# Heavy-lift firefighting octocopter with drop canisters

**Who needs it and why**
- Our own field crews fight roof, slope and warehouse fires that hoses reach late. They need an eight-rotor drone that carries powder canisters to the fire and drops them on it.
- Crews maintain it themselves. Our workshop must be able to change an arm, motor or leg.
- 60 aircraft a year. It is a premium tool: reliability comes before price, but waste is not welcome.

**Payload**
- Four 25 kg canisters, released singly or together. None may fall if power is lost.
- Canister: up to 260 mm diameter, 350 mm over four fins, 650 mm long including its eye (20 mm bore, 6 mm wire). One fin carries a fuse up to 60 mm wide.
- At the nose, a clamp for a 50 mm lance of 5 kg, which has its own rear support.
- Day and thermal view of the target, and a view ahead for the pilot.

**Flight**
- 15 minutes' hover with all canisters, keeping a fifth of the charge.
- 43 kW continuous at 66.6 V nominal, to suit our chargers.
- A payload fault must not stop the rotors.

**Size and mass**
- At most 140 kg with batteries, without canisters. No battery over 20 kg.
- Ready to fly: at most 4.8 m across the rotors and 1.15 m high.
- Folded: stands in a bay 1.2 m wide, 1.4 m long and 2.3 m high. Two people fold it with one hex key.

**Ground and weather**
- Lands fully loaded at 0.5 m/s, on slopes up to 10 degrees.
- Smoke, grit, rain and hose spray; -10 to 45 °C. Electrics to IP67.

The designer's answer:

**What the loads come to**

Canisters add 100 kg. The specification mass is 109.9 kg without them, but adding up the pieces gives nearer 126 kg, so I size for 226 kg in the air. The 5 kg lance would add 2%. That is 2,217 N, or 277 N a rotor in hover. Touchdown at 0.5 m/s brings 0.5 × 226 × 0.5² = 28 J. On a slope one skid lands first, so I check one side with all of it.

**Fitting eight rotors into 4.8 m**

I want large, slow propellers: 1,400 mm. Eight discs side by side in one plane would shrink to 1,328 mm at the 4.8 m limit, with the tips touching and the motors 1,736 mm from the centre. The arms would be 276 mm longer, and the folded height would reach the whole 2.3 m.

Instead the motors stand 1,460 mm out and are alternately above and below their arms. Neighbours are 1,117 mm apart, so the discs overlap in plan, but they turn in planes 223 mm apart. The span is 4,320 mm.

**Canisters in the middle, batteries on the legs**

Four canisters hang on a 300 mm square under the hub, which leaves 40 mm between the largest bodies. The worst imbalance comes when two on one side are dropped: 500 N × 0.150 m = 75 N m. The rotors trim that with at most about 12 N each.

Packs standing on top of the hub would reach 895 + 278 = 1,173 mm, over the height limit. Laid flat they would stay below it, but they would overhang the hub, cover the avionics and carry 60 kg about 0.5 m higher, which is worse on a slope. They go in two baskets outside the legs, two packs a side. Four packs of 15 kg are light enough to lift. Two of 30 kg are not, and a fifth isn't needed for the 15 minutes' hover. It would also bring the mass to about 126 + 15 = 141 kg, over the limit.

**Power from pack to propeller**

Each rotor lifts 275 N at 2,000 rpm with 16 N m, and 495 N at 2,700 rpm with 29 N m. The direct-drive outrunner is rated at 20 N m and 30 peak, so no reducer is needed. Full thrust is 8 × 495 = 3,960 N, 1.8 times the weight.

At 43 kW each speed controller takes 43,000 / 66.6 / 8 = 81 A, against its 100 A rating. The motor runs on two 6002 bearings. The one nearer the pod is held both ways, because thrust reverses on the hanging motors.

**Arms that fold upward**

From its hinge, 392 mm out, an arm reaches 1,148 mm to the pod's far edge. Folded down it would strike the ground, since the joint is only 860 mm up. Folded sideways it would cross its neighbour, 300 mm away at the hinge. So it folds up, 96.5 degrees.

The price is that lift tries to open the joint: 495 N × 1.068 m = 529 N m. A screwed sleeve holds it shut, pulling the arm's flange towards the root. About 49 mm from the pin to the flange's lower edge makes that 10.7 kN. Hand tightening preloads only part of this, so the sleeve's lip is an inspection point, and its fatigue life must be worked out before release. A lock screw, turned with a hex key, stops the sleeve from unwinding.

The arm is a 50 × 46 mm carbon tube. At its inner end it sees 515 N m / 3,480 mm³ = 148 MPa. Aluminium tube of the same size would add about 3 kg. The hinge sockets are 7075, turned, then milled for fork and tongue.

**Hub and pods**

Two laser-cut 7075 plates, 64 mm apart, sandwich eight milled root blocks. A boss on each block face stands in a reamed hole and takes the shear, so the screws only hold the plates on. Pod housings are milled, because clamp, ribs and motor seat must be one stiff piece. Their covers and cowls are moulded.

**A hook that the load cannot open**

One shared release could not drop singly, so each canister has its own hook. The hook's tongue is an arc about its shaft, so the weight gives no opening torque. Drawing it out costs friction only: 250 N × 0.034 m × 0.35 = 3 N m, and about 7 when dry and sooty. The servo gives 10 N m peak, and its brake holds without power. The eye stands in a slot of two plates, which strips it off the tongue. The hook is 17-4PH, hard-chromed against galling.

**Landing without bending the legs**

Two 38.1 × 2.1 mm 6061 hoops form the legs. A rigid clamp under the hub would gather the bending at its edge. Each hoop therefore passes through two rubber dampers, which let it flex and take the touchdown in a thick crown. The skids spring on rubber end caps until their tees reach the ground after 5.5 mm.

A guide frame steadies the canisters and ties the hoops together. Each of its ends slides off when two clevis pins are drawn and, at the camera's end, its lead is unplugged, so canisters go in upright and are lifted 25 mm on to their hooks.

**Sixty a year**

Tubes are sawn or bent, flat parts laser-cut, clamps and blocks milled. The baskets are folded and welded. Only the pod covers and cowls, at 480 a year each, and the rubber parts get closed moulds. The canopy is vacuum-formed. Stators, magnets, blades, carbon tubes, packs, servos, gimbal and all electronics but the hub board are bought.

**Wiring through the joints**

Packs feed two copper ring busbars through 35 mm² leads. Each arm has its own 150 A fuse, two power leads and a signal cable, which cross the hinge below its pin. They lie in a wave in the tube and pay out 60 mm as the arm folds. Flight and payload have separate 12 V supplies. Either can keep the rotors enabled.

**Build and service order**

The lower plate is fitted out first. Finished arms are set on it, then the upper plate closes the hub. Release rack, landing gear, baskets, avionics, canopy and propellers follow. Packs, canisters and the two ends of the guide frame go on last. Removing a pod cover reaches the motor's plugs. Packs lift out once they are unplugged and a spring plunger is drawn.

**Check against the brief**

- Payload and single drops: met, with 1.8 times the weight in thrust before the loss where discs overlap. Drops together: met, with 17 A drawn from the payload's 20 A supply.
- Canister held without power: met by the hook's shape and the servo's brake.
- Canister size: met, with 4 mm round a 260 mm body and 92 mm slots for the fuse. A fuse that ends more than 150 mm from the canister's axis must be hung pointing to the middle of the aircraft, where it falls clear of rails and guides.
- Lance: met at the clamp. With 260 mm canisters aboard, the lance and its rear support must end ahead of them, since only 40 mm is free between the bodies. Whether it does is still to be asked.
- Views: met ahead and for drops. The gimbal looks down and aft; a fixed nose camera looks ahead. Missed for the lance's target: the gimbal turns only 90 degrees each way from aft, so the nose needs a thermal camera too.
- Hover: 8 × 16 N m × 209 rad/s is 26.8 kW at the shafts, or about 470 A at 86% efficiency. 184 Ah × 0.8 / 470 A = 18.8 minutes. Overlap on 21% of each disc costs about 0.41 × 21% = 9% more power and the lance 3%, which leaves 18.8 / 1.12 = 16.8 minutes. Met on paper, to be flown, also with cold packs.
- 43 kW: met on ratings for the speed controllers, not shown for the motors. At 86% efficiency they need 16 × (4.62 / 3.34)^(2/3) = 19.9 N m of their rated 20, which holds with open windings; heating to be tested with them potted, and a larger motor fitted if they overheat.
- Payload fault: met by the separate supplies.
- Mass: met at about 126 kg summed; the 109.9 kg specified is too low and must be corrected. Packs: met at 15 kg.
- Span 4,320 mm and height 1,000 mm: met.
- Folded size: about 1.04 × 1.21 × 2.03 m, met. One hex key: met. Two people: to be tried.
- Landing: to be tested, with little margin. With 1.6 mm walls and all the energy on one skid I estimate 199 MPa in a hoop and about 230 MPa at the flanks of its bends, against a yield of 276. Frost-stiff rubber raises the force from 3.0 to 3.7 kN a leg, so the flanks would reach 230 × 3.7 / 3.0 = 284 MPa and may yield. The hoops therefore have the skids' 2.1 mm wall, which leaves 284 × √(1,607 mm³ / 2,027 mm³) = 253 MPa, even if they absorb all the energy. That is only 8% below yield on estimated loads, so they need a drop test at -10 °C. Tipping on 10 degrees: met, since even a mass centre at arm height shifts only 860 × tan 10° = 152 mm of the 375 mm to a skid.
- IP67: to be tested. The hub is sealed. The motors are open, and varnish alone wouldn't keep hose spray out of their windings, so these are potted, at some cost in cooling and about 60 g a motor. Packs, servos, antenna puck and gimbal are bought to IP67.
- Cold, heat, smoke and grit: to be tested.
- Workshop repair: met, but changing a whole arm means lifting the upper plate, because the root blocks' bosses stand in both plates.
- 60 a year: met by the chosen processes. Cost: not costed.

**Weak spots I accept or must change**

- A canister bouncing at touchdown might take a release rack of 4.76 mm plate to an estimated 486 MPa of 503 at a post's edge. The rack is therefore 9.53 mm plate: at the same energy that leaves 486 × √(4.76 / 9.53) = 343 MPa. Being stiffer, it may pass on 343 / 486 × (9.53 / 4.76)² = 2.8 times the force, so the lower plate round its posts is still to be checked.
- A lower plate of 2.28 mm sheet would see an estimated 440 MPa at the hangers' inner screws, and in a landing on ice might yield there locally. It is therefore 3.04 mm sheet, which leaves (2.28 / 3.04)² = 56% of the bending stress, or 63% with the 12% more force that the stiffer hoops can pass on.
- The gear's bounce needs a shake test. I estimate 37 Hz with 1.6 mm hoops and as much as 37 × √(2,027 / 1,607) = 42 Hz with these, between the rotors' 33 Hz in hover and 2,700 / 60 = 45 Hz at full thrust. Climbs run through it, so dampers of another stiffness must move it out of the rotors' range.
- Pod life in fast flight needs a strain-gauged flight.
- No sensor confirms that an arm is locked, and that need is missed. Lift would fold a loose one, so a switch at each sleeve must block starting until all eight are screwed home. Its place beside the sleeve and a sealed way for its lead into the hub are still to be worked out. It can't feel a slack sleeve or a loose lock screw, so the crew still tries both by hand.
- Both guide-frame ends must be pinned on for flight, since they tie the hoops.
- With the baskets 35 mm higher, a pack's handle would pass within 4 mm of an arm sleeve as it is lifted out, and catch the knuckles. They sit just 3 mm above the cross blocks' caps instead, which leaves 4 + 35 = 39 mm. That is enough for a gloved hand about 35 mm thick, with little to spare.

The model that follows doesn't have the sleeve switches or the thermal nose camera yet. Don't release it before they are in.

design.py (build123d, millimetres) builds the pieces and their assembly, and ends with product, the parts list, where each made piece names the folder of its shop programs. Its other words: bodies: what moves as one, the first standing still; joins: how the copies of a body hold; joints: a tree, each at 0 in the pose drawn; stops: copies that meet at the end of a range; cables: drawn only; order: each copy with the way it comes from, and how far; show: about six seconds of the product at work; carries: the load of its use; yearly: how many are made in a year; spec: the ratings, loads, sizes and flows of such a product; drives: what moves each axis; tools: tool points with their payload; balances: it walks, flies, swims or balances. Part 1 of 4:

FILE: design.py
"""Heavy-lift firefighting octocopter with four drop canisters."""

import math
from collections import defaultdict, namedtuple

from build123d import *


# ---------------------------------------------------------------- stock and threads
SHEET_16, SHEET_13, SHEET_12, SHEET_11, PLATE_3_16, PLATE_3_8 = 1.52, 2.28, 2.66, 3.04, 4.76, 9.53  # the shop's gauges
PITCH = {3: 0.5, 4: 0.7, 5: 0.8, 6: 1.0, 8: 1.25}  # ISO 261 coarse
CLEAR = {3: 3.4, 4: 4.5, 5: 5.5, 6: 6.6}  # ISO 273
CLINCH = {3: (4.2, 6.3, 1.5), 4: (5.4, 7.9, 2), 5: (6.4, 8.7, 2)}  # self-clinching nuts: hole, across, high
LOW = (Align.CENTER, Align.CENTER, Align.MIN)
UP, DOWN = (0, 0, 1), (0, 0, -1)

# A hole starts at a point and runs along a direction; kind is drill, flat, ream, tap or blind tap.
Bore = namedtuple("Bore", "at along d depth kind", defaults=["drill"])


def polar(radius, angle, *z):
    return (radius * math.cos(math.radians(angle)), radius * math.sin(math.radians(angle)), *z)


def turn_about_z(x, y, angle):
    return tuple(Vector(x, y).rotate(Axis.Z, angle))[:2]


def corners(x, y):
    return [(x, y), (-x, y), (-x, -y), (x, -y)]


# ---------------------------------------------------------------- layout
ARM_Z, ROTOR_R, HINGE_R = 860, 1460, 392
FACE_ANGLES = [45 * k for k in range(8)]
ARM_ANGLES = [22.5 + a for a in FACE_ANGLES]
DIAGONALS = FACE_ANGLES[1::2]
TUBE_D, TUBE_BORE, TUBE_GRAMS = 50, 46, 0.472  # roll-wrapped carbon tube 50 x 46, and its grams a millimetre
KEY_D, KEY_HOLE = 4, 4.1  # a cross pin on the neutral axis clocks each bonded joint of an arm

# ---------------------------------------------------------------- hub
HUB_APOTHEM, HUB_CORNER, HUB_GAP = 314, 318, 64
LOWER_T, UPPER_T = SHEET_11, SHEET_12
FLOOR_Z, DECK_Z = ARM_Z - HUB_GAP / 2, ARM_Z + HUB_GAP / 2 + UPPER_T
BELLY_Z = FLOOR_Z - LOWER_T
BLOCK_R, BLOCK_L, BLOCK_W, BLOCK_END = 250, 124, 64, 13
BLOCK_WALL, BLOCK_CORNER, BLOCK_BOLT, BOND = 2, 10, 24, 0.15  # its walls pass the arm's 550 N m into both plates
BLOCK_MIDDLE = (BLOCK_L - BLOCK_END) / 2  # of an end wall
BLOCK_BOLTS = corners(BLOCK_MIDDLE, BLOCK_BOLT)
BLOCK_HOLES = [Bore((x, y, s * HUB_GAP / 2), (0, 0, -s), 6, 12, "blind tap") for x, y in BLOCK_BOLTS for s in (1, -1)]
BOSS_D, BOSS_H, BOSS_PLAY = 12, 2.2, 0.05  # a boss on each face stands in a reamed hole of the plate and takes the 8.6 kN of shear
BLOCK_KEY = Bore((BLOCK_MIDDLE, -BLOCK_W / 2, 0), (0, 1, 0), KEY_D - 0.02, (BLOCK_W - TUBE_D) / 2 + 0.1, "ream")
STUB_START = BLOCK_R - BLOCK_L / 2
SPLIT = 0.5  # each clamp half stops short of the tube's middle, so that its screws squeeze
Half = namedtuple("Half", "tube width span high pitch screw ear split", defaults=[0, SPLIT])
STANDOFF_R, STANDOFF_D = 299, 9.525
STANDOFF_THREAD = 12
# Eight side panels close the hub from block to block; a bead of adhesive sealant runs round each and under the screw heads of both plates
PANEL_L, PANEL_T, TAB_W, TAB_PITCH, TAB_H = 170, SHEET_16, 20, 50, 2
PANEL_R, NOSE_PANEL_R, NOSE_FACES = 290, 307.5, (225, 270, 315)
SLOT_PLAY = 0.4
HATCH_D, WINDOW_Y = 320, 110  # the hatch opens on the board and the busbars; cables pass on both sides of the tray
TRAY_L, TRAY_W, TRAY_H, TRAY_T, TRAY_BEND = 352, 156, 8, SHEET_16, 2
TRAY_BOLTS, TRAY_Z = corners(168, 64), DECK_Z + TRAY_T

# canopy: apothem and height of each ring of facets, inside
CANOPY_WALL, CANOPY_LEDGE, CANOPY_EDGE = 1.6, 16.6, 4
CANOPY_FACETS = [(309, -12), (307, CANOPY_LEDGE), (289, CANOPY_LEDGE), (198, 58), (100, 69)]
NOTCH_FOOT, NOTCH_TOP = (-14, 240, 24, 64, 18), (80, 182, 36, 82, 26)  # height, inner end, its half width, half width at the mouth, radius
NOTCH_MOUTH = 360
BAY_FOOT, BAY_TOP, BAY_R = (CANOPY_LEDGE, 48, 84, 12), (80, 72, 134, 20), 285  # the mast's bay: height, width, length, radius
GASKET_T, GASKET_W, GASKET_SQUEEZE = 5, 9, 1.6  # closed-cell sponge
CANOPY_Z = DECK_Z + GASKET_T - GASKET_SQUEEZE
SPACER_L = GASKET_T - GASKET_SQUEEZE + CANOPY_LEDGE
MAST_Y, MAST_L, PUCK_D, PUCK_H = -270, 85, 90, 20
MAST_FLAT, PUCK_COLLAR, PUCK_SOCKET = 4, (16, 10), 10  # one flat keys the mast in the plate and another the puck on the mast
GROMMET_HOLE, GROMMET_BORE, GLAND_R = 19, 14, 5.2

# ---------------------------------------------------------------- arm hinge: z runs out along the arm from the joint face, x is up
# Each spigot is 3.9 thick at its shoulder and meets it in a fillet, which is left bare for the bond: 100 MPa at full thrust
SPIGOT_D, SPIGOT_BORE, SPIGOT_MOUTH, SPIGOT_FILLET, SPIGOT_THICK = 45.8, 38, 42.6, 3, 17
BARREL_D, LOCK_THREAD, LOCK_PITCH, LOCK_CORE, LOCK_FLANK = 65, 68, 4, 65.6, 15  # a flat trapezoidal thread, which bears grit and is off in four turns
Groove = namedtuple("Groove", "floor mouth tip z")  # diameters, the floor's width, and its middle on the x axis
ROOT_GROOVE, SLEEVE_GROOVE = Groove(LOCK_CORE - 0.4, LOCK_THREAD + 0.6, 1.6, -32), Groove(LOCK_THREAD + 0.4, LOCK_CORE - 0.6, 1.8, -37.9)  # drawn tight, with the backlash on the idle flanks
ROOT_END, ROOT_SHOULDER, THREAD_END, FLANGE_Z, ARM_END = -94, -27, -16, 24, 96
ROOT_SEAT, ARM_SEAT, ARM_KEY_Z = ROOT_SHOULDER - SPIGOT_FILLET, FLANGE_Z + SPIGOT_FILLET, 60  # the tubes end at the fillets
PIN_X, PIN_D, PIN_L = 20, 10, 32
HEEL_X, LUG_X, LUG_Z, TAIL_Z, ROOT_RECESS, ARM_RECESS, TONGUE_W, LUG_PLAY = -6, 10, 16.5, -9, 14, 18, 16, 0.1
FORK_Y = PIN_L / 2 + 0.5
WAY_X, WAY_D, WAY_EDGE, FLANGE_BORE, ROOT_FLOOR = -13, 30, 2, 32, -20  # the leads cross the joint below the pin, over chamfered edges
BUSH_D, BUSH_L = 12, 16
FOLD = 96.5  # past upright, where the tongue meets the root
FOLD_PIN_D, FOLD_PIN_Z, FOLD_PIN_OUT = 5, 11.5, 38  # a detent pin through fork and tongue holds the arm folded, and is stowed there with the arm straight
SLEEVE_D, SLEEVE_START, SLEEVE_STEP, SLEEVE_END, COLLAR_D, SLEEVE_TRAVEL = 76, -32, 29, 35, 64, 52
SLEEVE_RELIEF, SLEEVE_PILOT, PILOT_Z, LIP_BORE = 70, BARREL_D + 0.2, 10, 52.6
LOCK_Z, LOCK_L, LOCK_SEAT, LOCK_SEAT_W = 17, 6, 1, 5.4  # the lock screw's tip bears in a ring groove of the arm, at whatever angle the sleeve comes tight
LOCK_SEAT_D, LOCK_SEAT_Z = BARREL_D - 2 * LOCK_SEAT, (LOCK_Z - LOCK_SEAT_W / 2, LOCK_Z + LOCK_SEAT_W / 2)
FLUTES, FLUTE_D, FLUTE_DEPTH, FLUTE_START = 12, 20, 0.8, -21
FLUTE_R = (SLEEVE_D + FLUTE_D) / 2 - FLUTE_DEPTH
# Turned outlines are rows of diameter, z and the chamfer of that corner.
ROOT_OUTSIDE = [(SPIGOT_D, ROOT_END, 0.8), (SPIGOT_D, ROOT_SHOULDER), (LOCK_THREAD, ROOT_SHOULDER, 1.5), (LOCK_THREAD, THREAD_END - 1.5), (BARREL_D, THREAD_END), (BARREL_D, LUG_Z, 5.5)]
ROOT_INSIDE = [(SPIGOT_MOUTH, ROOT_END), (SPIGOT_BORE, ROOT_SHOULDER - SPIGOT_THICK), (SPIGOT_BORE, ROOT_FLOOR), (0, ROOT_FLOOR), (0, LUG_Z)]
SOCKET_OUTSIDE = [(BARREL_D, TAIL_Z, 4), (BARREL_D, FLANGE_Z, 0.5), (SPIGOT_D, FLANGE_Z), (SPIGOT_D, ARM_END, 0.8)]
SOCKET_INSIDE = [(0, TAIL_Z), (0, ARM_RECESS - 1), (FLANGE_BORE, ARM_RECESS - 1), (FLANGE_BORE, FLANGE_Z), (SPIGOT_BORE, ARM_SEAT), (SPIGOT_BORE, FLANGE_Z + SPIGOT_THICK), (SPIGOT_MOUTH, ARM_END)]
# The sleeve is a union nut: it screws on the root, and its lip pulls the arm's flange in until heel and pin both bear; the thread is greased
SLEEVE_OUTSIDE = [(SLEEVE_D, SLEEVE_START, 1), (SLEEVE_D, SLEEVE_STEP, 2), (COLLAR_D, SLEEVE_STEP), (COLLAR_D, SLEEVE_END, 1)]
SLEEVE_INSIDE = [(LOCK_CORE, SLEEVE_START, 1.5), (LOCK_CORE, THREAD_END), (SLEEVE_RELIEF, THREAD_END), (SLEEVE_RELIEF, PILOT_Z), (LOCK_CORE, PILOT_Z), (SLEEVE_PILOT, PILOT_Z + 1.5),
                 (SLEEVE_PILOT, FLANGE_Z), (LIP_BORE, FLANGE_Z, 0.3), (LIP_BORE, SLEEVE_END, 0.5)]
BUSH_OUTSIDE = [(BUSH_D + 0.04, z, 0.3) for z in (0, BUSH_L)]
BUSH_INSIDE = [(PIN_D + 0.07, z, 0.2) for z in (0, BUSH_L)]  # closes by 0.03 when pressed in
ROOT_KEY_Z = BLOCK_R + BLOCK_MIDDLE - HINGE_R
ROOT_HOLES = [Bore((PIN_X, FORK_Y, 0), (0, -1, 0), PIN_D - 0.03, 2 * FORK_Y, "ream"), Bore((PIN_X, FORK_Y, FOLD_PIN_Z), (0, -1, 0), FOLD_PIN_D + 0.1, 2 * FORK_Y),
              Bore((0, SPIGOT_D / 2, ROOT_KEY_Z), (0, -1, 0), KEY_HOLE, 3)]
SOCKET_HOLES = [Bore((PIN_X, TONGUE_W / 2, 0), (0, -1, 0), BUSH_D, TONGUE_W, "ream"), Bore((0, SPIGOT_D / 2, ARM_KEY_Z), (0, -1, 0), KEY_D - 0.02, 4, "ream"),
                *[Bore((PIN_X + x, TONGUE_W / 2, z), (0, -1, 0), FOLD_PIN_D + 0.1, TONGUE_W) for x, z in (polar(FOLD_PIN_Z, 90 + a) for a in (0, FOLD))]]
SLEEVE_HOLES = [Bore((-SLEEVE_D / 2, 0, LOCK_Z), (1, 0, 0), 5, 6, "tap")]

# ---------------------------------------------------------------- pod: x runs out along the arm from the motor's axis, z toward the motor
POD_APOTHEM, POD_BACK, POD_RIM, POD_DECK, POD_CORNER = 80, -73, -18, 36, 10
POD_WALL, POD_END_WALL, POD_FLOOR, POD_FILLET = 2, 2.5, 2.5, 6.5
POD_BOSS_R, LEDGE_Y, LEDGE_Z = 74, 68, 20
RING_D, RING_END, EAR_Y, EAR_Z, EAR_TOP, SLIT_W = 54, -125, 12, -38, -27, 5
PINCH_X, PINCH_Z, COWL_SCREW_Z, CABLE_BORE = (-116, -94), -32, 30.5, 28
RELIEF_W, RELIEF_Z = 10.5, POD_RIM  # a cross slit with a round end frees the clamp from the housing's wall
# Two cheeks on the clamp and two ribs under the deck carry the rotor's moment past that slit
CHEEK_SECTION, CHEEK_FLARE, CHEEK_BLEND = [(23, -15), (37, -15), (37, -6)], [(POD_BACK, 30), (-100, RING_D / 2)], 10
RIB_START, RIB_END, RIB_FOOT, RIB_Z, RIB_BLEND = POD_BACK + POD_END_WALL, 35, -12, LEDGE_Z + 1, 30
RIB_PLAN = [(RIB_START, 26), (RIB_END, 26), (RIB_END, 29), (-28, 33), (RIB_START, 29)]
RIB_EDGE = [(RIB_START + POD_FILLET, RIB_FOOT), (-40, RIB_Z), (-10, RIB_Z), (RIB_END, POD_DECK - POD_FLOOR)]
POD_KEY_X = -100  # a screw through clamp and tube sets the motor upright and keeps the pod on
PILOT_D, MOTOR_BOLT_R, DECK_VENT_R, PHASE_VENT = 40, 30, 49, (-35, 43)
DECK_VENTS = [polar(DECK_VENT_R, a) for a in FACE_ANGLES[::2]] + corners(*PHASE_VENT)
# Cooling air comes in at the cowl's mouth, passes a notch in the cover and the controller's fins, and leaves through the deck and the bell
AIR_NOTCH = [(34, POD_RIM), (26, -39.5)]  # half width and height
KEEL_Z, KEEL_W, KEEL_NOSE, COVER_WALL, COVER_SEAT, COVER_WELL, DRAFT = -43, 28, 74, 2, 3, 6.4, 1
COWL_W, COWL_TOP, COWL_END, COWL_MOUTH = 84, 58, 2.5, POD_BACK - 0.3
POD_HOLES = {
    "cover": [Bore(polar(POD_BOSS_R, a, POD_RIM), UP, 3, 8, "blind tap") for a in DIAGONALS],
    "controller": [Bore((0, y, LEDGE_Z), UP, 4, 9, "blind tap") for y in (LEDGE_Y, -LEDGE_Y)],
    "motor": [Bore(polar(MOTOR_BOLT_R, a, POD_DECK), DOWN, CLEAR[5], POD_FLOOR) for a in DIAGONALS],
    "vent": [Bore((x, y, POD_DECK), DOWN, GROMMET_HOLE, POD_FLOOR) for x, y in DECK_VENTS],  # one takes the phase leads
    "key": [Bore((POD_KEY_X, 0, POD_DECK), DOWN, 5, POD_DECK - TUBE_D / 2 + 0.2, "tap")],
    "cowl": [Bore((RING_END, 0, COWL_SCREW_Z), (1, 0, 0), 4, 9, "blind tap")],
    "pinch": [Bore((x, y, PINCH_Z), (0, -1, 0), d, EAR_Y - SLIT_W / 2, kind) for x in PINCH_X for y, d, kind in ((EAR_Y, CLEAR[5], "drill"), (-SLIT_W / 2, 5, "tap"))],
}

# motor
MOTOR_D, FLUX_BORE, MAGNET_BORE, STATOR_D, POST_D = 140, 136, 129, 128, 44
BEARING = (15, 32, 9)  # 6002: bore, outside, width
BEARING_Z = (33, 71)
STATOR_Z, STACK, SLOTS, POLES = 51, 25, 36, 42
SKIRT_Z, CAP_Z, CAP_SEAT, CAP_TOP, PROP_Z = 44, 84, 89, 92, 96
POST_FOOT, POST_TOP, BASE_TOP = 30, BEARING_Z[1] + BEARING[2], 44
# The lower bearing lies between a shoulder and a circlip and takes the thrust both ways; the upper one slides to where its wave spring puts it, and retaining compound keeps it from creeping
CIRCLIP_D, CIRCLIP_T, CIRCLIP_GROOVE, WAVE_H = 33.7, 1.2, 1.3, 2  # DIN 472 for a 32 bore
POST_OUTSIDE = [(PILOT_D - 0.05, POST_FOOT, 0.5), (PILOT_D - 0.05, POD_DECK), (70, POD_DECK, 0.5), (70, BASE_TOP, 0.5), (50, BASE_TOP), (50, STATOR_Z, 0.5), (POST_D + 0.08, STATOR_Z),
                (POST_D + 0.08, BEARING_Z[1] - 4), (POST_D - 0.1, BEARING_Z[1] - 3), (POST_D - 0.1, POST_TOP, 1)]  # the stator grips below the upper bearing
POST_BORE, POST_HOLLOW, POST_WAIST = 29, 37, (45, 66)
BEARING_SEAT, FLOATING_SEAT = BEARING[1] - 0.01, BEARING[1] + 0.02  # M7 and G7
POST_INSIDE = [(BEARING_SEAT, POST_FOOT, 0.4), *[(d, BEARING_Z[0] - z) for d, z in ((BEARING_SEAT, CIRCLIP_GROOVE), (CIRCLIP_D, CIRCLIP_GROOVE), (CIRCLIP_D, 0), (BEARING_SEAT, 0))],
               (BEARING_SEAT, BEARING_Z[0] + BEARING[2]), (POST_BORE, BEARING_Z[0] + BEARING[2]),
               *[(d, POST_WAIST[k]) for d, k in ((POST_BORE, 0), (POST_HOLLOW, 0), (POST_HOLLOW, 1), (POST_BORE, 1))], (POST_BORE, BEARING_Z[1] - WAVE_H), (FLOATING_SEAT, BEARING_Z[1] - WAVE_H), (FLOATING_SEAT, POST_TOP, 0.4)]
POST_HOLES = [Bore(polar(MOTOR_BOLT_R, a, POD_DECK), UP, 5, BASE_TOP - POD_DECK, "tap") for a in DIAGONALS]
FLUX_OUTSIDE = [(MOTOR_D, SKIRT_Z, 0.3), (MOTOR_D, CAP_SEAT, 0.3)]
FLUX_INSIDE = [(FLUX_BORE + 2, SKIRT_Z), (FLUX_BORE + 2, STATOR_Z - 2), (FLUX_BORE, STATOR_Z - 1), (FLUX_BORE, CAP_SEAT, 0.4)]
CAP_OUTSIDE = [(20, POST_TOP, 0.3), (20, CAP_Z), (FLUX_BORE + 0.08, CAP_Z, 0.5), (FLUX_BORE + 0.08, CAP_SEAT), (MOTOR_D, CAP_SEAT, 0.3), (MOTOR_D, CAP_TOP, 1.5), (46, CAP_TOP), (46, PROP_Z, 0.5)]
CAP_INSIDE = [(BEARING[0], POST_TOP, 0.4), (BEARING[0], PROP_Z, 0.4)]
VENTS, VENT_RADII, SPOKE_W, PROP_BOLT_R = 6, (25, 64), 8, 16
CAP_HOLES = [Bore(polar(PROP_BOLT_R, a, PROP_Z), DOWN, 5, PROP_Z - CAP_Z, "tap") for a in DIAGONALS]
BELL_PIN, BELL_PIN_ANGLES = (2, 6), (30, 150, 270)  # three pins back up the press fit of the flux ring
FLUX_HOLES, CAP_PIN_HOLES = ([Bore(polar(d / 2, a, (CAP_Z + CAP_SEAT) / 2), polar(-1, a, 0), BELL_PIN[0] + play, depth, kind) for a in BELL_PIN_ANGLES]
                             for d, play, depth, kind in ((MOTOR_D, 0.1, 2.2, "drill"), (FLUX_BORE + 0.1, -0.01, 4.3, "ream")))
SHAFT_HEAD, SHAFT_D, SHAFT_PRESS_D = 21, BEARING[0] + 0.005, BEARING[0] + 0.05  # k5 in the bearings
LOCK_WASHER_T = 1.8
SHAFT_OUTSIDE = [(SHAFT_D, BEARING_Z[0] + 0.3, 0.6), (SHAFT_D, POST_TOP + 1), (SHAFT_PRESS_D, POST_TOP + 1), (SHAFT_PRESS_D, PROP_Z), (SHAFT_HEAD, PROP_Z), (SHAFT_HEAD, PROP_Z + 3, 0.5)]
SHAFT_HOLES = [Bore((0, 0, BEARING_Z[0] + 0.3), UP, 6, 16, "blind tap"), Bore((0, 0, PROP_Z + 3), DOWN, 9, 38)]
SPACER_OUTSIDE = [(19.05, BEARING_Z[0] + BEARING[2], 0.3), (19.05, BEARING_Z[1], 0.3)]
SPACER_INSIDE = [(15.5, z, 0.3) for _, z, _ in SPACER_OUTSIDE]
RETAINER_OUTSIDE = [(20, BEARING_Z[0] - 3, 0.5), (20, BEARING_Z[0], 0.3)]
RETAINER_INSIDE = [(CLEAR[6], z) for _, z, _ in RETAINER_OUTSIDE]
CONTROLLER_X, CONTROLLER_W, CONTROLLER_Z = (-22, 68), 76, -10  # it leaves a bay for the plugs, which the cover opens
PHASE_SOCKET, PHASE_PITCH, POD_PLUG_L, BULLET_L = (14, 52), 7.5, 20, 12
SUPPLY_BULLETS, PHASE_BULLETS = [(6, 7), (-6, 6)], [(-PHASE_PITCH, 5), (0, 5), (PHASE_PITCH, 4)]  # place and diameter: one differs, as a key

# propeller
PROP_R, PIVOT_R, HUB_FOOT, HUB_BOSS = 700, 42, 8, 42
BLADE_ROOT_T, BLADE_ROOT_R = 12, 19
WASHER_T, WASHER_SQUEEZE = 1.6, 0.04  # thrust washers as wide as the root bear the blade's flap moment
PIVOT_D, PIVOT_SHOULDER, PIVOT_THREAD = 8, 25, 11  # ISO 7379 shoulder screw, M6; its lock nut hangs in a vent of the bell and sets the blade's friction
BLADE_SWING = 107  # to where the root meets the hub's boss
HUB_H = HUB_FOOT + BLADE_ROOT_T + 2 * (WASHER_T - WASHER_SQUEEZE)
BLADE_Z = PROP_Z + (HUB_FOOT + HUB_H) / 2
# radius, chord, thickness, blade angle, leading edge ahead of the pivot line
BLADE_ROWS = [(64, 35, 10, 0, 17), (90, 44, 10.5, 7, 20), (130, 78, 10, 19, 27), (175, 102, 9, 22, 32), (240, 100, 8, 18, 33), (340, 87, 6.5, 13, 31),
              (460, 70, 5, 10, 27), (580, 53, 3.5, 8, 21), (660, 40, 2.5, 7, 15), (PROP_R, 22, 1.5, 6, 6)]
PROP_BOLTS = [polar(PROP_BOLT_R, a) for a in DIAGONALS]
PROP_HUB_HOLES = [Bore((x, y, HUB_H), DOWN, CLEAR[5], HUB_H) for x, y in PROP_BOLTS] + [Bore((0, y, HUB_FOOT), DOWN, PIVOT_D, HUB_FOOT, "ream") for y in (PIVOT_R, -PIVOT_R)]
PROP_PLATE_HOLES = [Bore((0, y, PLATE_3_16), DOWN, PIVOT_D, PLATE_3_16, "ream") for y in (PIVOT_R, -PIVOT_R)]

# ---------------------------------------------------------------- landing gear: s is measured up a leg from the skid's axis
LEG_D, LEG_WALL, LEG_LEAN, HOOP_Y, HOOP_Z, HOOP_BEND = 38.1, 2.1, 6, 235, 778, 130  # 1 1/2 inch tube, bent in temper T4 and aged to T6
TRACK, SKID_L, SKID_WALL, CAP_D, CAP_L, CAP_END = 750, 1194, 2.1, 56, 58, 6  # the skids spring on their caps until the tees stand on the ground
SKID_Z = CAP_D / 2
RAIL_D, RAIL_WALL, RAIL_S, RAIL_OFFSET, FRAME_Y = 31.75, 1.2, 250, 48, 370  # 1 1/4 inch tube
Tee = namedtuple("Tee", "tube width length floor shoulder top screw hole")
GATE_PIN_D, GATE_PIN_L, GATE_CLIP_Z, GATE_WIRE = 5, 43, -40, 1.1  # each end of the guide frame slides off the rails when two clevis pins are drawn, and the canisters go in upright
SKID_TEE, FRAME_TEE = Tee(LEG_D, 45, 50, 21, 38, 66, 5, CLEAR[5]), Tee(RAIL_D, 39, 46, 18, 33, 60, 4, GATE_PIN_D + 0.1)
TEE_PLAY, TEE_BOLT, TEE_LEAD = 0.15, 9, 0.6
LEG_FRAME = Pos(TRACK / 2, 0, SKID_Z) * Rot(0, -LEG_LEAN, 0)
RAIL_X, _, RAIL_Z = (LEG_FRAME * Pos(-RAIL_OFFSET, 0, RAIL_S)).position
RAIL_L, CROSS_L = 2 * FRAME_Y + FRAME_TEE.length, 2 * (RAIL_X - FRAME_TEE.floor)
LEG_CORNER_S = (HOOP_Z - SKID_Z) / math.cos(math.radians(LEG_LEAN))
LEG_CORNER_X = (LEG_FRAME * Pos(0, 0, LEG_CORNER_S)).position.X
HANGER_X, HANGER_BOLT, HANGER_SEAT, HANGER_RISE, HANGER_LEAD = 110, 29, 46, 14, 1
# A rubber damper in each hanger lets the hoop flex and takes the touchdown in its thick crown; the cap shuts metal to metal and preloads it
HANGER, HANGER_CAP = Half(HANGER_SEAT, 16, 82, BELLY_Z - HOOP_Z, 32, 6, split=0), Half(HANGER_SEAT, 16, 76, 26.5, 32, 6, 10, split=0)
SIDE_SQUEEZE, CROWN_SQUEEZE, DAMPER_LIP = 0.5, 2.5, 3  # 60 Shore A
LEG_SADDLE, LEG_CAP = Half(LEG_D, 12, 65, 24, 27, 5), Half(LEG_D, 12, 65, 23, 27, 5, 11)
RAIL_SADDLE, RAIL_CAP = Half(RAIL_D, 10, 54, 20, 22.5, 4), Half(RAIL_D, 10, 54, 19, 22.5, 4, 9)
CROSS_PITCH, CROSS_WAIST = 23, 20
CROSS_NECK, CROSS_BLEND = 30, 10  # the flanks of the cross block are hollowed
SHELF_Z, SHELF_T = RAIL_Z + RAIL_SADDLE.high, SHEET_13
SHELF_HALF, SHELF_Y, SHELF_CLAMP_X, SHELF_WINDOW = 200, 402, 170, [(-12, 299), (12, 299), (44, 321), (-44, 321)]
GUIDE_X, GUIDE_HALF, GUIDE_CLAMP_Y = 332, 145, 94
GUIDE_TIP = 125  # shelves and side guides reach in between the canisters and steady each on all four sides
WAY_R, WAY_SQUARE, FIN_SLOT = 134, 284, 92  # for canisters up to 260 across and 350 over the fins; each slot passes a fin with the fuse on it
LANCE_D, LANCE_Y, LANCE_Z, LANCE_W, LANCE_FOOT = 50, 335, 33, PLATE_3_8, 24  # for a 50 mm lance
LANCE_SLIT, LANCE_EAR = (24, 29), -36
LANCE_PLATE, LANCE_PLATE_T = ((-82, 82), (LANCE_Y - 12, LANCE_Y + 26)), SHEET_16
LANCE_FEET, LANCE_BOLTS = ([(s * x, LANCE_Y) for x in spread for s in (1, -1)] for spread in ([LANCE_FOOT], [52, 72]))
LANCE_HOLES = [Bore((x, 0, LANCE_W / 2), (0, 1, 0), 4, 9.5, "blind tap") for x in (LANCE_FOOT, -LANCE_FOOT)] + [
    Bore((LANCE_EAR, 37, LANCE_W / 2), (0, -1, 0), CLEAR[4], 37 - LANCE_SLIT[1]), Bore((LANCE_EAR, LANCE_SLIT[0], LANCE_W / 2), (0, -1, 0), 4, 10, "blind tap")]
CAMERA_Y, CAMERA_DROP, CAMERA_AHEAD, CAMERA_BOLT_R = 328, 112, 12, 17

# baskets and packs
BASKET_S, BASKET_L, BASKET_W, BASKET_H, BASKET_T, BASKET_BEND = 282, 550, 149, 178, SHEET_16, 2
SKIRT_H, SKIRT_L = 10, 522  # the front wall runs on below the floor, short of both corners
BASKET_CLAMP_Z = (23, 163)
LATTICE, END_WINDOW, FLOOR_WINDOW = (62, 60, 6), (104, 56, 8), (86, 94, 12)  # width, height, corner
BACK_WINDOW, BACK_WINDOW_Y, LOW_WINDOW, LOW_WINDOW_Z = (54, 130, 10), 41, (104, 60, 10), 54
LATTICE_PITCH, LATTICE_ROWS, FLOOR_CORNER = 80, (52, 128), 3
PACK_L, PACK_W, PACK_H, PACK_Y, PAD_T = 262, 138, 278, 136, 5
PACK_X = BASKET_T + PAD_T + PACK_W / 2
PACK_LEAD, FINGER_WELL = (-48, 100), (56, 150, 22)
PAD, PAD_Z = (120, 36, 10), 108  # the pack leans on its pad and has 3 mm of play in the basket
LATCH_Z, LATCH_D, LATCH_BITE, LATCH_EAR, LATCH_FLANGE, LATCH_L = 150, 8, 7, 15, 4.5, 22  # a spring plunger in the back wall stands in a pocket of each pack
LATCH_STROKE = PAD_T + LATCH_BITE

# ---------------------------------------------------------------- release rack: the hook turns about y
STATION, RACK_Z, RACK_T, RACK_BEAM, POST_Y = 150, 785, PLATE_3_8, 32, 188
RACK_POST_L, RACK_POST_D = BELLY_Z - RACK_Z - RACK_T, 15.875
# Head, jaw and cheek are three plates, drawn in the hook's plane; the eye stands in a slot of head and cheek, which keys it and strips it off the hook
FORK_T, HEAD_TOP, HEAD_HALF, HEAD_SLOT_Z = PLATE_3_8, 38, 26, 17
RING_Z, RING_RADII = -20, (13.5, 23)
EYE_SLOT, MOUTH_W, MOUTH_Z, EYE_LIFT = 7, 19, (-43, -50), 1.5  # the crew lifts the eye through the mouth against the jaw's nose
JAW_ANGLES, JAW_NOSE, JAW_BOLTS = (135, 210), (1.5, 5), [(x, RING_Z + z) for x, z in (polar(sum(RING_RADII) / 2, a) for a in (150, 195))]
HOOK_T, HOOK_HUB, HOOK_SEAT, HOOK_BACK, HOOK_SWING = 8, 10, 34, 42, 80
HOOK_RAMP, HOOK_TIP, HOOK_NOSE = -10, -26, 39  # the tongue ends in a ramp, which picks up an eye that is held 4 mm low
HEAD_FACE, HEAD_BACK = FORK_T / 2, 1.5 * FORK_T
SERVO_X, SERVO_W, SERVO_NOSE, SERVO_END, SERVO_POST = (-50, 15), 30, 31, 79, 25  # giant servo case 65 x 30 x 48, with holes 75 x 17
SERVO_EARS, EAR_FACE = [(x, z) for x in (SERVO_X[0] - 5, SERVO_X[1] + 5) for z in (8.5, -8.5)], HEAD_BACK + SERVO_POST
HEAD_BOLTS = [(x, FORK_T) for x in (-20, 0, 20)]
HEAD_HOLES = [Bore((0, 0, FORK_T), DOWN, BUSH_D, FORK_T, "ream"), *[Bore((x, z, FORK_T), DOWN, 4, FORK_T, "tap") for x, z in SERVO_EARS + JAW_BOLTS],
              *[Bore((x, HEAD_TOP, FORK_T / 2), (0, -1, 0), 4, 12.5, "blind tap") for x, _ in HEAD_BOLTS]]
JAW_HOLES = [Bore((x, z, FORK_T), DOWN, 4.1, FORK_T) for x, z in JAW_BOLTS]  # close on their screws, so that both slots lie in line
HOOK_HOLES = [Bore((-HOOK_HUB, 0, 0), (1, 0, 0), 3, 2 * HOOK_HUB + 5, "ream")]
COLLAR_Z, COLLAR_T = HEAD_FACE + BUSH_L + 0.2, 5
HORN_D, HORN_T, HORN_PIN_R, HORN_HOLE = 20, 2.5, 7, 3.1  # the servo's disc horn: two pins of the collar slip into its holes
HOOK_SHAFT_OUTSIDE = [(PIN_D - 0.02, -HOOK_T / 2, 0.5), (PIN_D - 0.02, COLLAR_Z), (HORN_D, COLLAR_Z), (HORN_D, COLLAR_Z + COLLAR_T, 0.4)]
HOOK_SHAFT_HOLES = [Bore((PIN_D / 2, 0, 0), (-1, 0, 0), 2.98, PIN_D, "ream")] + [Bore((x, 0, COLLAR_Z + COLLAR_T), DOWN, 2.98, COLLAR_T, "ream") for x in (HORN_PIN_R, -HORN_PIN_R)]
HOOK_Z = RACK_Z - HEAD_TOP
EYE_BORE, EYE_WIRE = 20, 6
EYE_Z = HOOK_Z - HOOK_SEAT - math.sqrt((EYE_BORE / 2) ** 2 - (HOOK_T / 2) ** 2)
CAN_D, CAN_L, CAN_BODY, CAN_NECK, FIN_R, FIN_TOP, TAIL_TOP = 230, 650, 358, 70, 170, 582, 604
CAN_COLLAR, COLLAR_FOOT, LOADING_LIFT = 76, 535, 25
CAN_Z = EYE_Z + EYE_BORE / 2 + EYE_WIRE - CAN_L

# ---------------------------------------------------------------- electrics
BUS_T, BUS_W, INSULATOR_STUD = SHEET_11, 15, 10
Bus = namedtuple("Bus", "radius lift")
PLUS, MINUS = Bus(136, 10), Bus(93, 25)
SOCKET_X, SOCKET_Y, SOCKET_BODY, SOCKET_EAR, SOCKET_H, PLUG_END, PACK_LUG_Y = 245, 30, (50, 28), 30, 44, 45, 15
PLUG_NOSE, PLUG_MOUTH = (21, 11, 14), -LOWER_T - 3  # half length, half width and height
BOARD_D, BOARD_T, BOARD_HOLE, BOARD_POST, BOARD_BOLT_R = 140, 1.6, 24, 10, 63
BOARD_Z = BELLY_Z + BOARD_POST
ARM_SOCKET_R, SAFETY_SOCKET_R, BACKUP_SOCKET_R, INNER_SOCKET_R, STOP_ANGLES = 57, 42.5, 44, 36, (85, 95)
SWITCH_X, SWITCH_Y, AERIAL_X, PILOT_CAMERA_Y, VENT_Y = 22, 272, 56, -275, -215
BULKHEADS = [(x, SWITCH_Y) for x in (SWITCH_X, -SWITCH_X, AERIAL_X, -AERIAL_X)] + [(0, PILOT_CAMERA_Y)]
STEM_D, STEM_L, STEM_PITCH = 12, 10, 0.75  # switches, aerials and the pilot's camera sit in the belly on sealed, threaded stems
Module = namedtuple("Module", "x y length width high")
POWER_MODULE, REGULATOR, RADIO = Module(95, 50, 70, 45, 20), Module(95, -50, 70, 45, 20), Module(-105, 0, 60, 90, 28)
AUTOPILOT, DAMPER_H = Module(0, 0, 90, 56, 22), 12  # on its gel mounts it swings at 12 and 21 Hz, below the rotors' 33 and the blades' 67
DAMPERS = corners(AUTOPILOT.length / 2 + 6, 20)
LUG_T, LUG_END, FUSE_END, FUSE_D = 2, 25, 40, 14
ARM_LEAD_D, PACK_LEAD_D, PACK_SLEEVE_D, PHASE_D, SIGNAL_D, FINE_D = 8, 11, 22, 6, 4, 3
CLIP_Z = 4.5


def ear_holes(module):
    return [(module.x + s * (module.length / 2 + 5), module.y) for s in (1, -1)]


def lug_z(bus, d):
    return FLOOR_Z + bus.lift + BUS_T + d / 2 + 0.2


def bus_lugs(bus):
    """Place and heading of the arm leads, the pack leads, and the leads of avionics and payload on a busbar."""
    x = math.sqrt(bus.radius**2 - PACK_LUG_Y**2)
    return [(*polar(bus.radius, a), a) for a in ARM_ANGLES], [(px, py, 0 if px > 0 else 180) for px, py in corners(x, PACK_LUG_Y)], [(0, bus.radius, 90), (0, -bus.radius, 270)]


def bus_holes(bus):
    return [Bore((x, y, BUS_T), DOWN, CLINCH[5][0], BUS_T) for lugs in bus_lugs(bus) for x, y, _ in lugs] + [Bore(polar(bus.radius, a, BUS_T), DOWN, CLEAR[4], BUS_T) for a in DIAGONALS]


ROOT_BOLTS = [turn_about_z(BLOCK_R + x, y, a) for a in ARM_ANGLES for x, y in BLOCK_BOLTS]
HANGER_BOLTS = [(x, y + s * HANGER_BOLT) for x, y in corners(HANGER_X, HOOP_Y) for s in (1, -1)]
SOCKET_BOLTS = [(x + s * SOCKET_EAR, y) for x, y in corners(SOCKET_X, SOCKET_Y) for s in (1, -1)]
UPPER_HOLES, LOWER_HOLES = ([Bore(polar(BLOCK_R - BLOCK_MIDDLE, a, thick), DOWN, BOSS_D, thick, "ream") for a in ARM_ANGLES] for thick in (UPPER_T, LOWER_T))
LOWER_HOLES += [Bore(polar(BOARD_BOLT_R, a, LOWER_T), DOWN, CLINCH[3][0], LOWER_T) for a in DIAGONALS]
STUB_LEADS = [(ARM_LEAD_D, lug_z(PLUS, FUSE_D) - ARM_Z), (ARM_LEAD_D, lug_z(MINUS, ARM_LEAD_D) - ARM_Z), (SIGNAL_D, 13)]  # diameter, and height in the stub's seal
STUB_L, ARM_TUBE_L = HINGE_R + ROOT_SEAT - STUB_START, ROTOR_R + POD_BACK - HINGE_R - ARM_SEAT
STUB_HOLES = [Bore((0, TUBE_D / 2, ROOT_KEY_Z - ROOT_SEAT + STUB_L / 2), (0, -1, 0), KEY_HOLE, 3)]
ARM_TUBE_HOLES = [Bore((0, TUBE_D / 2, ARM_KEY_Z - ARM_SEAT - ARM_TUBE_L / 2), (0, -1, 0), KEY_HOLE, 3), Bore((TUBE_D / 2, 0, ARM_TUBE_L / 2 + POD_KEY_X - POD_BACK), (-1, 0, 0), 5.1, TUBE_D)]
TRAY_NUTS = DAMPERS + [p for module in (POWER_MODULE, REGULATOR, RADIO) for p in ear_holes(module)]
STANDOFF_OUTSIDE = [(STANDOFF_D, 0, 0.5), (STANDOFF_D, HUB_GAP, 0.5)]
STANDOFF_HOLES = [Bore((0, 0, 0), UP, 4, STANDOFF_THREAD, "blind tap"), Bore((0, 0, HUB_GAP), DOWN, 4, STANDOFF_THREAD, "blind tap")]
RACK_POST_OUTSIDE = [(RACK_POST_D, 0, 0.5), (RACK_POST_D, RACK_POST_L, 0.5)]
RACK_POST_HOLES = [Bore((0, 0, 0), UP, 6, RACK_POST_L, "tap")]
MAST_D, MAST_PITCH, MAST_FOOT, MAST_BORE = 10, 1, (14.2, 30), 6  # it stands on the upper plate and passes the canopy in a grommet
MAST_END, MAST_NECK_D, MAST_NECK, MAST_TOP = -12, 8.4, (-4.5, -2.5), MAST_L + PUCK_SOCKET
MAST_OUTSIDE = [(MAST_D, MAST_END, 0.7), (MAST_D, MAST_NECK[0]), *[(MAST_NECK_D, z) for z in MAST_NECK], (MAST_D, MAST_NECK[1]), (MAST_D, 0), (MAST_FOOT[0], 0, 0.3), (*MAST_FOOT, 1.5),
                (MAST_D, MAST_FOOT[1]), (MAST_D, MAST_TOP, 0.7)]
MAST_FLATS = [(MAST_END, 0), (MAST_L - PUCK_COLLAR[1] - 1, MAST_TOP)]
MAST_INSIDE = [(MAST_BORE, MAST_OUTSIDE[0][1]), (MAST_BORE, MAST_OUTSIDE[-1][1])]
CANOPY_HOLES = [Bore(polar(STANDOFF_R, a, CANOPY_LEDGE + CANOPY_WALL), DOWN, CLEAR[4], 3) for a in FACE_ANGLES] + [Bore((0, MAST_Y, CANOPY_LEDGE + CANOPY_WALL), DOWN, GROMMET_HOLE, 3)]


# ---------------------------------------------------------------- features that many pieces share
def chamfered(outside, inside=None):
    """Corner points (radius, z) round a turned section, up the outside and down the inside."""
    inside = inside or [(0, outside[0][1]), (0, outside[-1][1])]
    rows, points = outside + inside[::-1], []
    for k, (d, z, *edge) in enumerate(rows):
        here = Vector(d / 2, z)
        for other in (rows[k - 1], rows[(k + 1) % len(rows)]) if edge else ():
            points.append(here + (Vector(other[0] / 2, other[1]) - here).normalized() * edge[0])
        points += [] if edge else [here]
    return [(p.X, p.Y) for p in points]


def section(outside, inside=None, cove=None):
    """Half of a turned section; cove is the diameter, z and radius of a filleted corner."""
    with BuildSketch(Plane.XZ) as half:
        Polygon(*chamfered(outside, inside), align=None)
        if cove:
            fillet(half.vertices().sort_by_distance((cove[0] / 2, cove[1], 0))[0], cove[2])
    return half.sketch


def drill(holes):
    for hole in holes:
        with Locations(Plane(hole.at, z_dir=hole.along)):
            Cylinder(hole.d / 2, hole.depth, align=LOW, mode=Mode.SUBTRACT)
            if hole.kind == "blind tap":
                Cylinder((hole.d - PITCH[hole.d]) / 2, hole.depth + 3 * PITCH[hole.d], align=LOW, mode=Mode.SUBTRACT)


def block(x, y, z, mode=Mode.ADD):
    with Locations((sum(x) / 2, sum(y) / 2, sum(z) / 2)):
        Box(abs(x[1] - x[0]), abs(y[1] - y[0]), abs(z[1] - z[0]), mode=mode)


def rod(d, start, along, length, mode=Mode.ADD):
    with Locations(Plane(start, z_dir=along)):
        Cylinder(d / 2, length, align=LOW, mode=mode)


def lead_in(d, mouth, along, size=0.8):
    with Locations(Plane(mouth, z_dir=along)):
        Cone(d / 2 + size, d / 2, size, align=LOW, mode=Mode.SUBTRACT)


def circles(points, d):
    with Locations(*points):
        Circle(d / 2, mode=Mode.SUBTRACT)


def patch(x, y, mode=Mode.ADD):
    with Locations((sum(x) / 2, sum(y) / 2)):
        Rectangle(abs(x[1] - x[0]), abs(y[1] - y[0]), mode=mode)


def octagon(apothem, mode=Mode.ADD):
    RegularPolygon(apothem, 8, major_radius=False, rotation=22.5, mode=mode)


def sharp(sketch, inward):
    """The corners of a sketch that point into it, or out of it."""
    face, found = sketch.faces()[0], []
    for corner in sketch.vertices():
        at = Vector(corner)
        ways = [e % 0 if (e @ 0 - at).length < 1e-5 else -(e % 1) for e in sketch.edges() if min((e @ 0 - at).length, (e @ 1 - at).length) < 1e-5]
        if len(ways) == 2 and (ways[0] + ways[1]).length > 0.05 and face.is_inside(at + (ways[0] + ways[1]).normalized() * 0.05) != inward:
            found.append(corner)
    return found


def turned(outside, inside=None, holes=()):
    with BuildPart() as piece:
        revolve(section(outside, inside), Axis.Z)
        drill(holes)
    return piece.part


def tube(d, wall, length, holes=()):
    with BuildPart() as piece:
        Cylinder(d / 2, length)
        Cylinder(d / 2 - wall, length, mode=Mode.SUBTRACT)
        drill(holes)
    return piece.part


# ---------------------------------------------------------------- hub
def hub_outline():
    with BuildSketch() as plate:
        octagon(HUB_APOTHEM)
        RegularPolygon(HUB_CORNER, 8, major_radius=False, mode=Mode.INTERSECT)
        fillet(plate.vertices(), 8)
        circles([polar(STANDOFF_R, a) for a in FACE_ANGLES], CLEAR[4])
        for radius, faces in ((PANEL_R, FACE_ANGLES), (NOSE_PANEL_R, NOSE_FACES)):
            with Locations(*[Rot(0, 0, a) * Pos(radius, y) for a in faces for y in (TAB_PITCH, -TAB_PITCH)]):
                Rectangle(PANEL_T + SLOT_PLAY, TAB_W + SLOT_PLAY, mode=Mode.SUBTRACT)
    return plate.sketch


def make_lower_plate():
    with BuildPart() as plate:
        with BuildSketch():
            add(hub_outline())
            circles(ROOT_BOLTS + HANGER_BOLTS + corners(STATION, POST_Y), CLEAR[6])
            circles([polar(bus.radius, a) for bus in (PLUS, MINUS) for a in DIAGONALS], CLEAR[4])
            circles(SOCKET_BOLTS, CLEAR[3])
            circles([(0, 0), (0, VENT_Y)], GROMMET_HOLE)
            circles(BULKHEADS, STEM_D + 0.2)
            with Locations(*corners(SOCKET_X, SOCKET_Y)):
                RectangleRounded(SOCKET_BODY[0] + 0.4, SOCKET_BODY[1] + 0.4, 2, mode=Mode.SUBTRACT)
        extrude(amount=LOWER_T)
        drill(LOWER_HOLES)
    return plate.part

def make_upper_plate():
    with BuildPart() as plate:
        with BuildSketch():
            add(hub_outline())
            circles(ROOT_BOLTS, CLEAR[6])
            circles(TRAY_BOLTS, CLINCH[4][0])
            circles([(0, MAST_Y)], MAST_D + 0.3)
            patch((MAST_FLAT + 0.15, MAST_D), (MAST_Y - MAST_D, MAST_Y + MAST_D))
            circles([(0, 0)], HATCH_D)
        extrude(amount=UPPER_T)
        drill(UPPER_HOLES)
    return plate.part


def make_tray():
    with BuildPart() as tray:
        for inset, mode in ((0, Mode.ADD), (TRAY_T, Mode.SUBTRACT)):
            with BuildSketch(Plane.YZ) as channel:
                patch((inset - TRAY_W / 2, TRAY_W / 2 - inset), (inset, TRAY_H))
                fillet(channel.vertices().group_by(Axis.Y)[0], TRAY_BEND + TRAY_T - inset)
            extrude(amount=TRAY_L / 2, both=True, mode=mode)
        with BuildSketch():
            with Locations(*TRAY_NUTS):
                Circle(CLINCH[3][0] / 2)
            with Locations(*TRAY_BOLTS):
                Circle(CLEAR[4] / 2)
        extrude(amount=TRAY_T, mode=Mode.SUBTRACT)
    return tray.part


def make_root_block():
    """x runs along the arm; the stub is bonded in both ends."""
    with BuildPart() as piece:
        with BuildSketch():
            Rectangle(BLOCK_L, BLOCK_W)
            RectangleRounded(BLOCK_L - 2 * BLOCK_END, BLOCK_W - 2 * BLOCK_WALL, BLOCK_CORNER, mode=Mode.SUBTRACT)
        extrude(amount=HUB_GAP / 2, both=True)
        rod(BOSS_D - BOSS_PLAY, (-BLOCK_MIDDLE, 0, -HUB_GAP / 2 - BOSS_H), UP, HUB_GAP + 2 * BOSS_H)
        chamfer([face.edge() for face in (piece.faces().sort_by(Axis.Z)[k] for k in (0, -1))], 0.3)
        rod(TUBE_D + BOND, (-BLOCK_L / 2, 0, 0), (1, 0, 0), BLOCK_L, Mode.SUBTRACT)
        for s in (1, -1):
            lead_in(TUBE_D + BOND, (s * BLOCK_L / 2, 0, 0), (-s, 0, 0))
        drill(BLOCK_HOLES + [BLOCK_KEY])
    return piece.part


def half_holes(half):
    top = half.ear or half.high
    return [Bore((x, top, 0), (0, -1, 0), CLEAR[half.screw], top - half.split) for x in (half.pitch, -half.pitch)]


def clamp_half(half, holes):
    """Half of a ring clamp round a tube along z: a saddle with a flat back, or a cap with ears."""
    with BuildPart() as piece:
        with BuildSketch() as profile:
            patch((-half.span / 2, half.span / 2), (0, half.ear or half.high))
            if half.ear:
                Circle(half.high)
            patch((-half.span, half.span), (-half.span, half.split), Mode.SUBTRACT)
            Circle(half.tube / 2, mode=Mode.SUBTRACT)
            if half.ear:
                fillet(sharp(profile.sketch_local, True), 3.3)
        extrude(profile.sketch, amount=half.width / 2, both=True)
        drill(holes)
    return piece.part


HANGER_HOLES = [Bore((s * x, y, 0), (0, way, 0), 6, 15, "blind tap") for s in (1, -1) for x, y, way in ((HANGER_BOLT, HANGER.high, -1), (HANGER.pitch, HANGER.split, 1))]


def tapped_holes(half):
    return [Bore((x, half.high, 0), (0, -1, 0), half.screw, half.high - SPLIT, "tap") for x in (half.pitch, -half.pitch)]


def upright_slot(width, rise, mode=Mode.ADD):
    with Locations((0, rise / 2)):
        SlotCenterToCenter(rise, width, rotation=90, mode=mode)


def make_hanger():
    """An arch over the damper; its back reaches under the walls of a root block."""
    with BuildPart() as hanger:
        with BuildSketch() as profile:
            Polygon((-HANGER_CAP.span / 2, 0), (HANGER_CAP.span / 2, 0), (HANGER.span / 2, HANGER.high), (-HANGER.span / 2, HANGER.high), align=None)
            upright_slot(HANGER_SEAT, HANGER_RISE, Mode.SUBTRACT)
            chamfer(profile.vertices().group_by(Axis.Y)[0].sort_by(Axis.X)[1:3], HANGER_LEAD)
        extrude(amount=HANGER.width / 2, both=True)
        drill(HANGER_HOLES)
    return hanger.part


def make_hoop_damper():
    """Drawn free, round the hoop along z; a lip on each side of the hanger holds the hoop sideways."""
    width, rise = HANGER_SEAT + 2 * SIDE_SQUEEZE, HANGER_RISE + CROWN_SQUEEZE - SIDE_SQUEEZE
    with BuildPart() as damper:
        with BuildSketch(Plane.XY.offset(HANGER.width / 2)):
            upright_slot(width + 2 * DAMPER_LIP, rise)
        extrude(amount=DAMPER_LIP)
        chamfer(damper.edges().group_by(Axis.Z)[0], HANGER_LEAD)
        with BuildSketch():
            upright_slot(width, rise)
        extrude(amount=HANGER.width / 2)
        mirror(about=Plane.XY)
        Hole((LEG_D + BOND) / 2)
        for s in (1, -1):
            lead_in(LEG_D + BOND, (0, 0, s * (HANGER.width / 2 + DAMPER_LIP)), (0, 0, -s), HANGER_LEAD)
    return damper.part


def make_hanger_cap():
    return clamp_half(HANGER_CAP, half_holes(HANGER_CAP))


def make_leg_saddle():
    return clamp_half(LEG_SADDLE, half_holes(LEG_SADDLE))


def make_leg_cap():
    return clamp_half(LEG_CAP, half_holes(LEG_CAP))


def make_rail_saddle():
    return clamp_half(RAIL_SADDLE, tapped_holes(RAIL_SADDLE))


def make_rail_cap():
    return clamp_half(RAIL_CAP, half_holes(RAIL_CAP))


def make_standoff():
    return turned(STANDOFF_OUTSIDE, holes=STANDOFF_HOLES)


def make_side_panel():
    with BuildPart() as panel:
        with BuildSketch():
            Rectangle(PANEL_L, HUB_GAP)
            with Locations((TAB_PITCH, 0), (-TAB_PITCH, 0)):
                Rectangle(TAB_W, HUB_GAP + 2 * TAB_H)
        extrude(amount=PANEL_T)
    return panel.part


def notch_outline(inner, narrow, wide, radius, inset):
    with BuildSketch() as scoop:
        Polygon((inner, -narrow), (NOTCH_MOUTH, -wide), (NOTCH_MOUTH, wide), (inner, narrow), align=None)
        if inset:
            offset(amount=-inset, kind=Kind.INTERSECTION)
        fillet(scoop.vertices().group_by(Axis.X)[0], radius - inset)
    return scoop.sketch


def canopy_form(wall):
    """The faceted dome with a notch over each arm and a bay for the mast; wall 0 is the forming tool."""
    (skirt, foot), (brow, ledge), (slope, _), (shoulder, high), (crown, top) = CANOPY_FACETS
    with BuildPart() as notch:
        for z, inner, narrow, wide, radius in (NOTCH_FOOT, NOTCH_TOP):
            add(Pos(0, 0, z + wall / 4) * notch_outline(inner, narrow, wide, radius, wall).face())
        loft(ruled=True)
    with BuildPart() as form:
        for rings in ([(skirt + wall, foot), (brow + wall, ledge + wall)], [(slope + wall / 5, ledge + wall), (shoulder + wall / 5, high + wall), (crown, top + wall)]):
            for apothem, z in rings:
                with BuildSketch(Plane.XY.offset(z)):
                    octagon(apothem)
            loft(ruled=True)
        with PolarLocations(0, len(ARM_ANGLES), ARM_ANGLES[0]):
            add(notch.part, mode=Mode.SUBTRACT)
        for z, width, length, radius in (BAY_FOOT, BAY_TOP):
            with BuildSketch(Plane.XY.offset(z + wall)):
                with Locations((0, -BAY_R)):
                    RectangleRounded(width - 1.6 * wall, length - 1.6 * wall, radius - wall)
        loft(ruled=True, mode=Mode.SUBTRACT)
        fillet([e for e in ridges(form.part, 30) if e.center().Z > foot + 1], CANOPY_EDGE + wall)
    return form.part


def ridges(solid, least):
    """The outside edges of a solid whose faces meet at more than the least angle."""
    sides = defaultdict(list)
    for face in solid.faces():
        for edge in face.edges():
            sides[edge].append((face.normal_at(edge @ 0.5), edge % 0.5))
    return [edge for edge, ((first, along), (second, _)) in sides.items() if first.cross(second).dot(along) > 0 and first.get_angle(second) > least]


def make_canopy():
    with BuildPart() as canopy:
        add(canopy_form(CANOPY_WALL))
        add(canopy_form(0), mode=Mode.SUBTRACT)
        split(bisect_by=Plane.XY, keep=Keep.TOP)
        drill(CANOPY_HOLES)
    return canopy.part


def make_canopy_gasket():
    share = -NOTCH_FOOT[0] / (NOTCH_TOP[0] - NOTCH_FOOT[0])
    _, inner, narrow, wide, radius = (a + (b - a) * share for a, b in zip(NOTCH_FOOT, NOTCH_TOP))
    with BuildPart() as gasket:
        for out, mode in ((CANOPY_WALL / 2 + GASKET_W / 2, Mode.ADD), (CANOPY_WALL / 2 - GASKET_W / 2, Mode.SUBTRACT)):
            scoop = notch_outline(inner, narrow, wide, radius, out)
            with BuildSketch() as star:
                octagon(CANOPY_FACETS[0][0] - 0.8 + out)
                with PolarLocations(0, len(ARM_ANGLES), ARM_ANGLES[0]):
                    add(scoop, mode=Mode.SUBTRACT)
                fillet(sharp(star.sketch_local, False), 2)
            extrude(amount=GASKET_T, mode=mode)
    return gasket.part


def make_mast():
    with BuildPart() as mast:
        revolve(section(MAST_OUTSIDE, MAST_INSIDE), Axis.Z)
        for span in MAST_FLATS:
            block((MAST_FLAT, MAST_D), (-MAST_D, MAST_D), span, Mode.SUBTRACT)
    return mast.part


# ---------------------------------------------------------------- arm hinge
def groove_turns(groove):
    """The turns of a right-handed groove, from its start to past the thread's end."""
    wide = groove.tip + abs(groove.mouth - groove.floor) * math.tan(math.radians(LOCK_FLANK))
    with BuildPart(mode=Mode.PRIVATE) as turn:
        with BuildLine() as path:
            Helix(LOCK_PITCH, LOCK_PITCH, groove.floor / 2)
        with BuildSketch(Plane.XZ):
            Polygon((groove.floor / 2, -groove.tip / 2), (groove.mouth / 2, -wide / 2), (groove.mouth / 2, wide / 2), (groove.floor / 2, groove.tip / 2), align=None)
        sweep(path=path.line, is_frenet=True)
    return [Pos(0, 0, groove.z + k * LOCK_PITCH) * turn.part for k in range(math.ceil((THREAD_END + wide / 2 - groove.z) / LOCK_PITCH))]


def make_root_socket():
    with BuildPart() as socket:
        revolve(section(ROOT_OUTSIDE, ROOT_INSIDE, (SPIGOT_D, ROOT_SHOULDER, SPIGOT_FILLET)), Axis.Z)
        for turn in groove_turns(ROOT_GROOVE):
            add(turn, mode=Mode.SUBTRACT)
        block((-BARREL_D, HEEL_X), (-BARREL_D, BARREL_D), (0, LUG_Z), Mode.SUBTRACT)
        with BuildSketch(Plane.XY.offset(-ROOT_RECESS)):
            patch((HEEL_X, BARREL_D), (-BARREL_D, BARREL_D))
            for s in (1, -1):  # the fork
                patch((LUG_X, BARREL_D), (s * (TONGUE_W / 2 + LUG_PLAY), s * FORK_Y), Mode.SUBTRACT)
        extrude(amount=ROOT_RECESS + LUG_Z, mode=Mode.SUBTRACT)
        rod(WAY_D, (WAY_X, 0, 0), DOWN, 1 - ROOT_FLOOR, Mode.SUBTRACT)
        lead_in(WAY_D, (WAY_X, 0, 0), DOWN)
        drill(ROOT_HOLES)
    return socket.part


def make_arm_socket():
    with BuildPart() as socket:
        revolve(section(SOCKET_OUTSIDE, SOCKET_INSIDE, (SPIGOT_D, FLANGE_Z, SPIGOT_FILLET)), Axis.Z)
        with BuildSketch(Plane.XZ):  # the lock screw's groove
            patch((LOCK_SEAT_D / 2, BARREL_D / 2), LOCK_SEAT_Z)
        revolve(axis=Axis.Z, mode=Mode.SUBTRACT)
        block((-BARREL_D, HEEL_X), (-BARREL_D, BARREL_D), (TAIL_Z, 0), Mode.SUBTRACT)
        for s in (1, -1):
            block((HEEL_X, BARREL_D), (s * TONGUE_W / 2, s * BARREL_D), (TAIL_Z, ARM_RECESS), Mode.SUBTRACT)
        rod(WAY_D, (WAY_X, 0, TAIL_Z), UP, ARM_RECESS - TAIL_Z, Mode.SUBTRACT)
        lead_in(WAY_D, (WAY_X, 0, TAIL_Z), UP, WAY_EDGE)
        drill(SOCKET_HOLES)
    return socket.part


def make_lock_sleeve():
    with BuildPart() as sleeve:
        revolve(section(SLEEVE_OUTSIDE, SLEEVE_INSIDE), Axis.Z)
        for turn in groove_turns(SLEEVE_GROOVE):
            add(turn, mode=Mode.SUBTRACT)
        with BuildSketch(Plane.XY.offset(FLUTE_START)):
            with PolarLocations(FLUTE_R, FLUTES, 180 / FLUTES):
                Circle(FLUTE_D / 2)
        extrude(amount=SLEEVE_STEP - FLUTE_START, mode=Mode.SUBTRACT)
        drill(SLEEVE_HOLES)
    return sleeve.part


def make_fold_pin():
    """It lies along z from under its head, with its pull ring folded down; the spring ball in its tip is left out"""
    with BuildPart() as pin:
        revolve(section([(FOLD_PIN_D - 0.05, -2 * FORK_Y - 4, 0.8), (FOLD_PIN_D - 0.05, 0), (8, 0), (8, 4, 0.5)]), Axis.Z)
        with Locations((8, 0, 2.5)):
            Torus(8, 0.6)
    return pin.part


def make_bush():
    return turned(BUSH_OUTSIDE, BUSH_INSIDE)
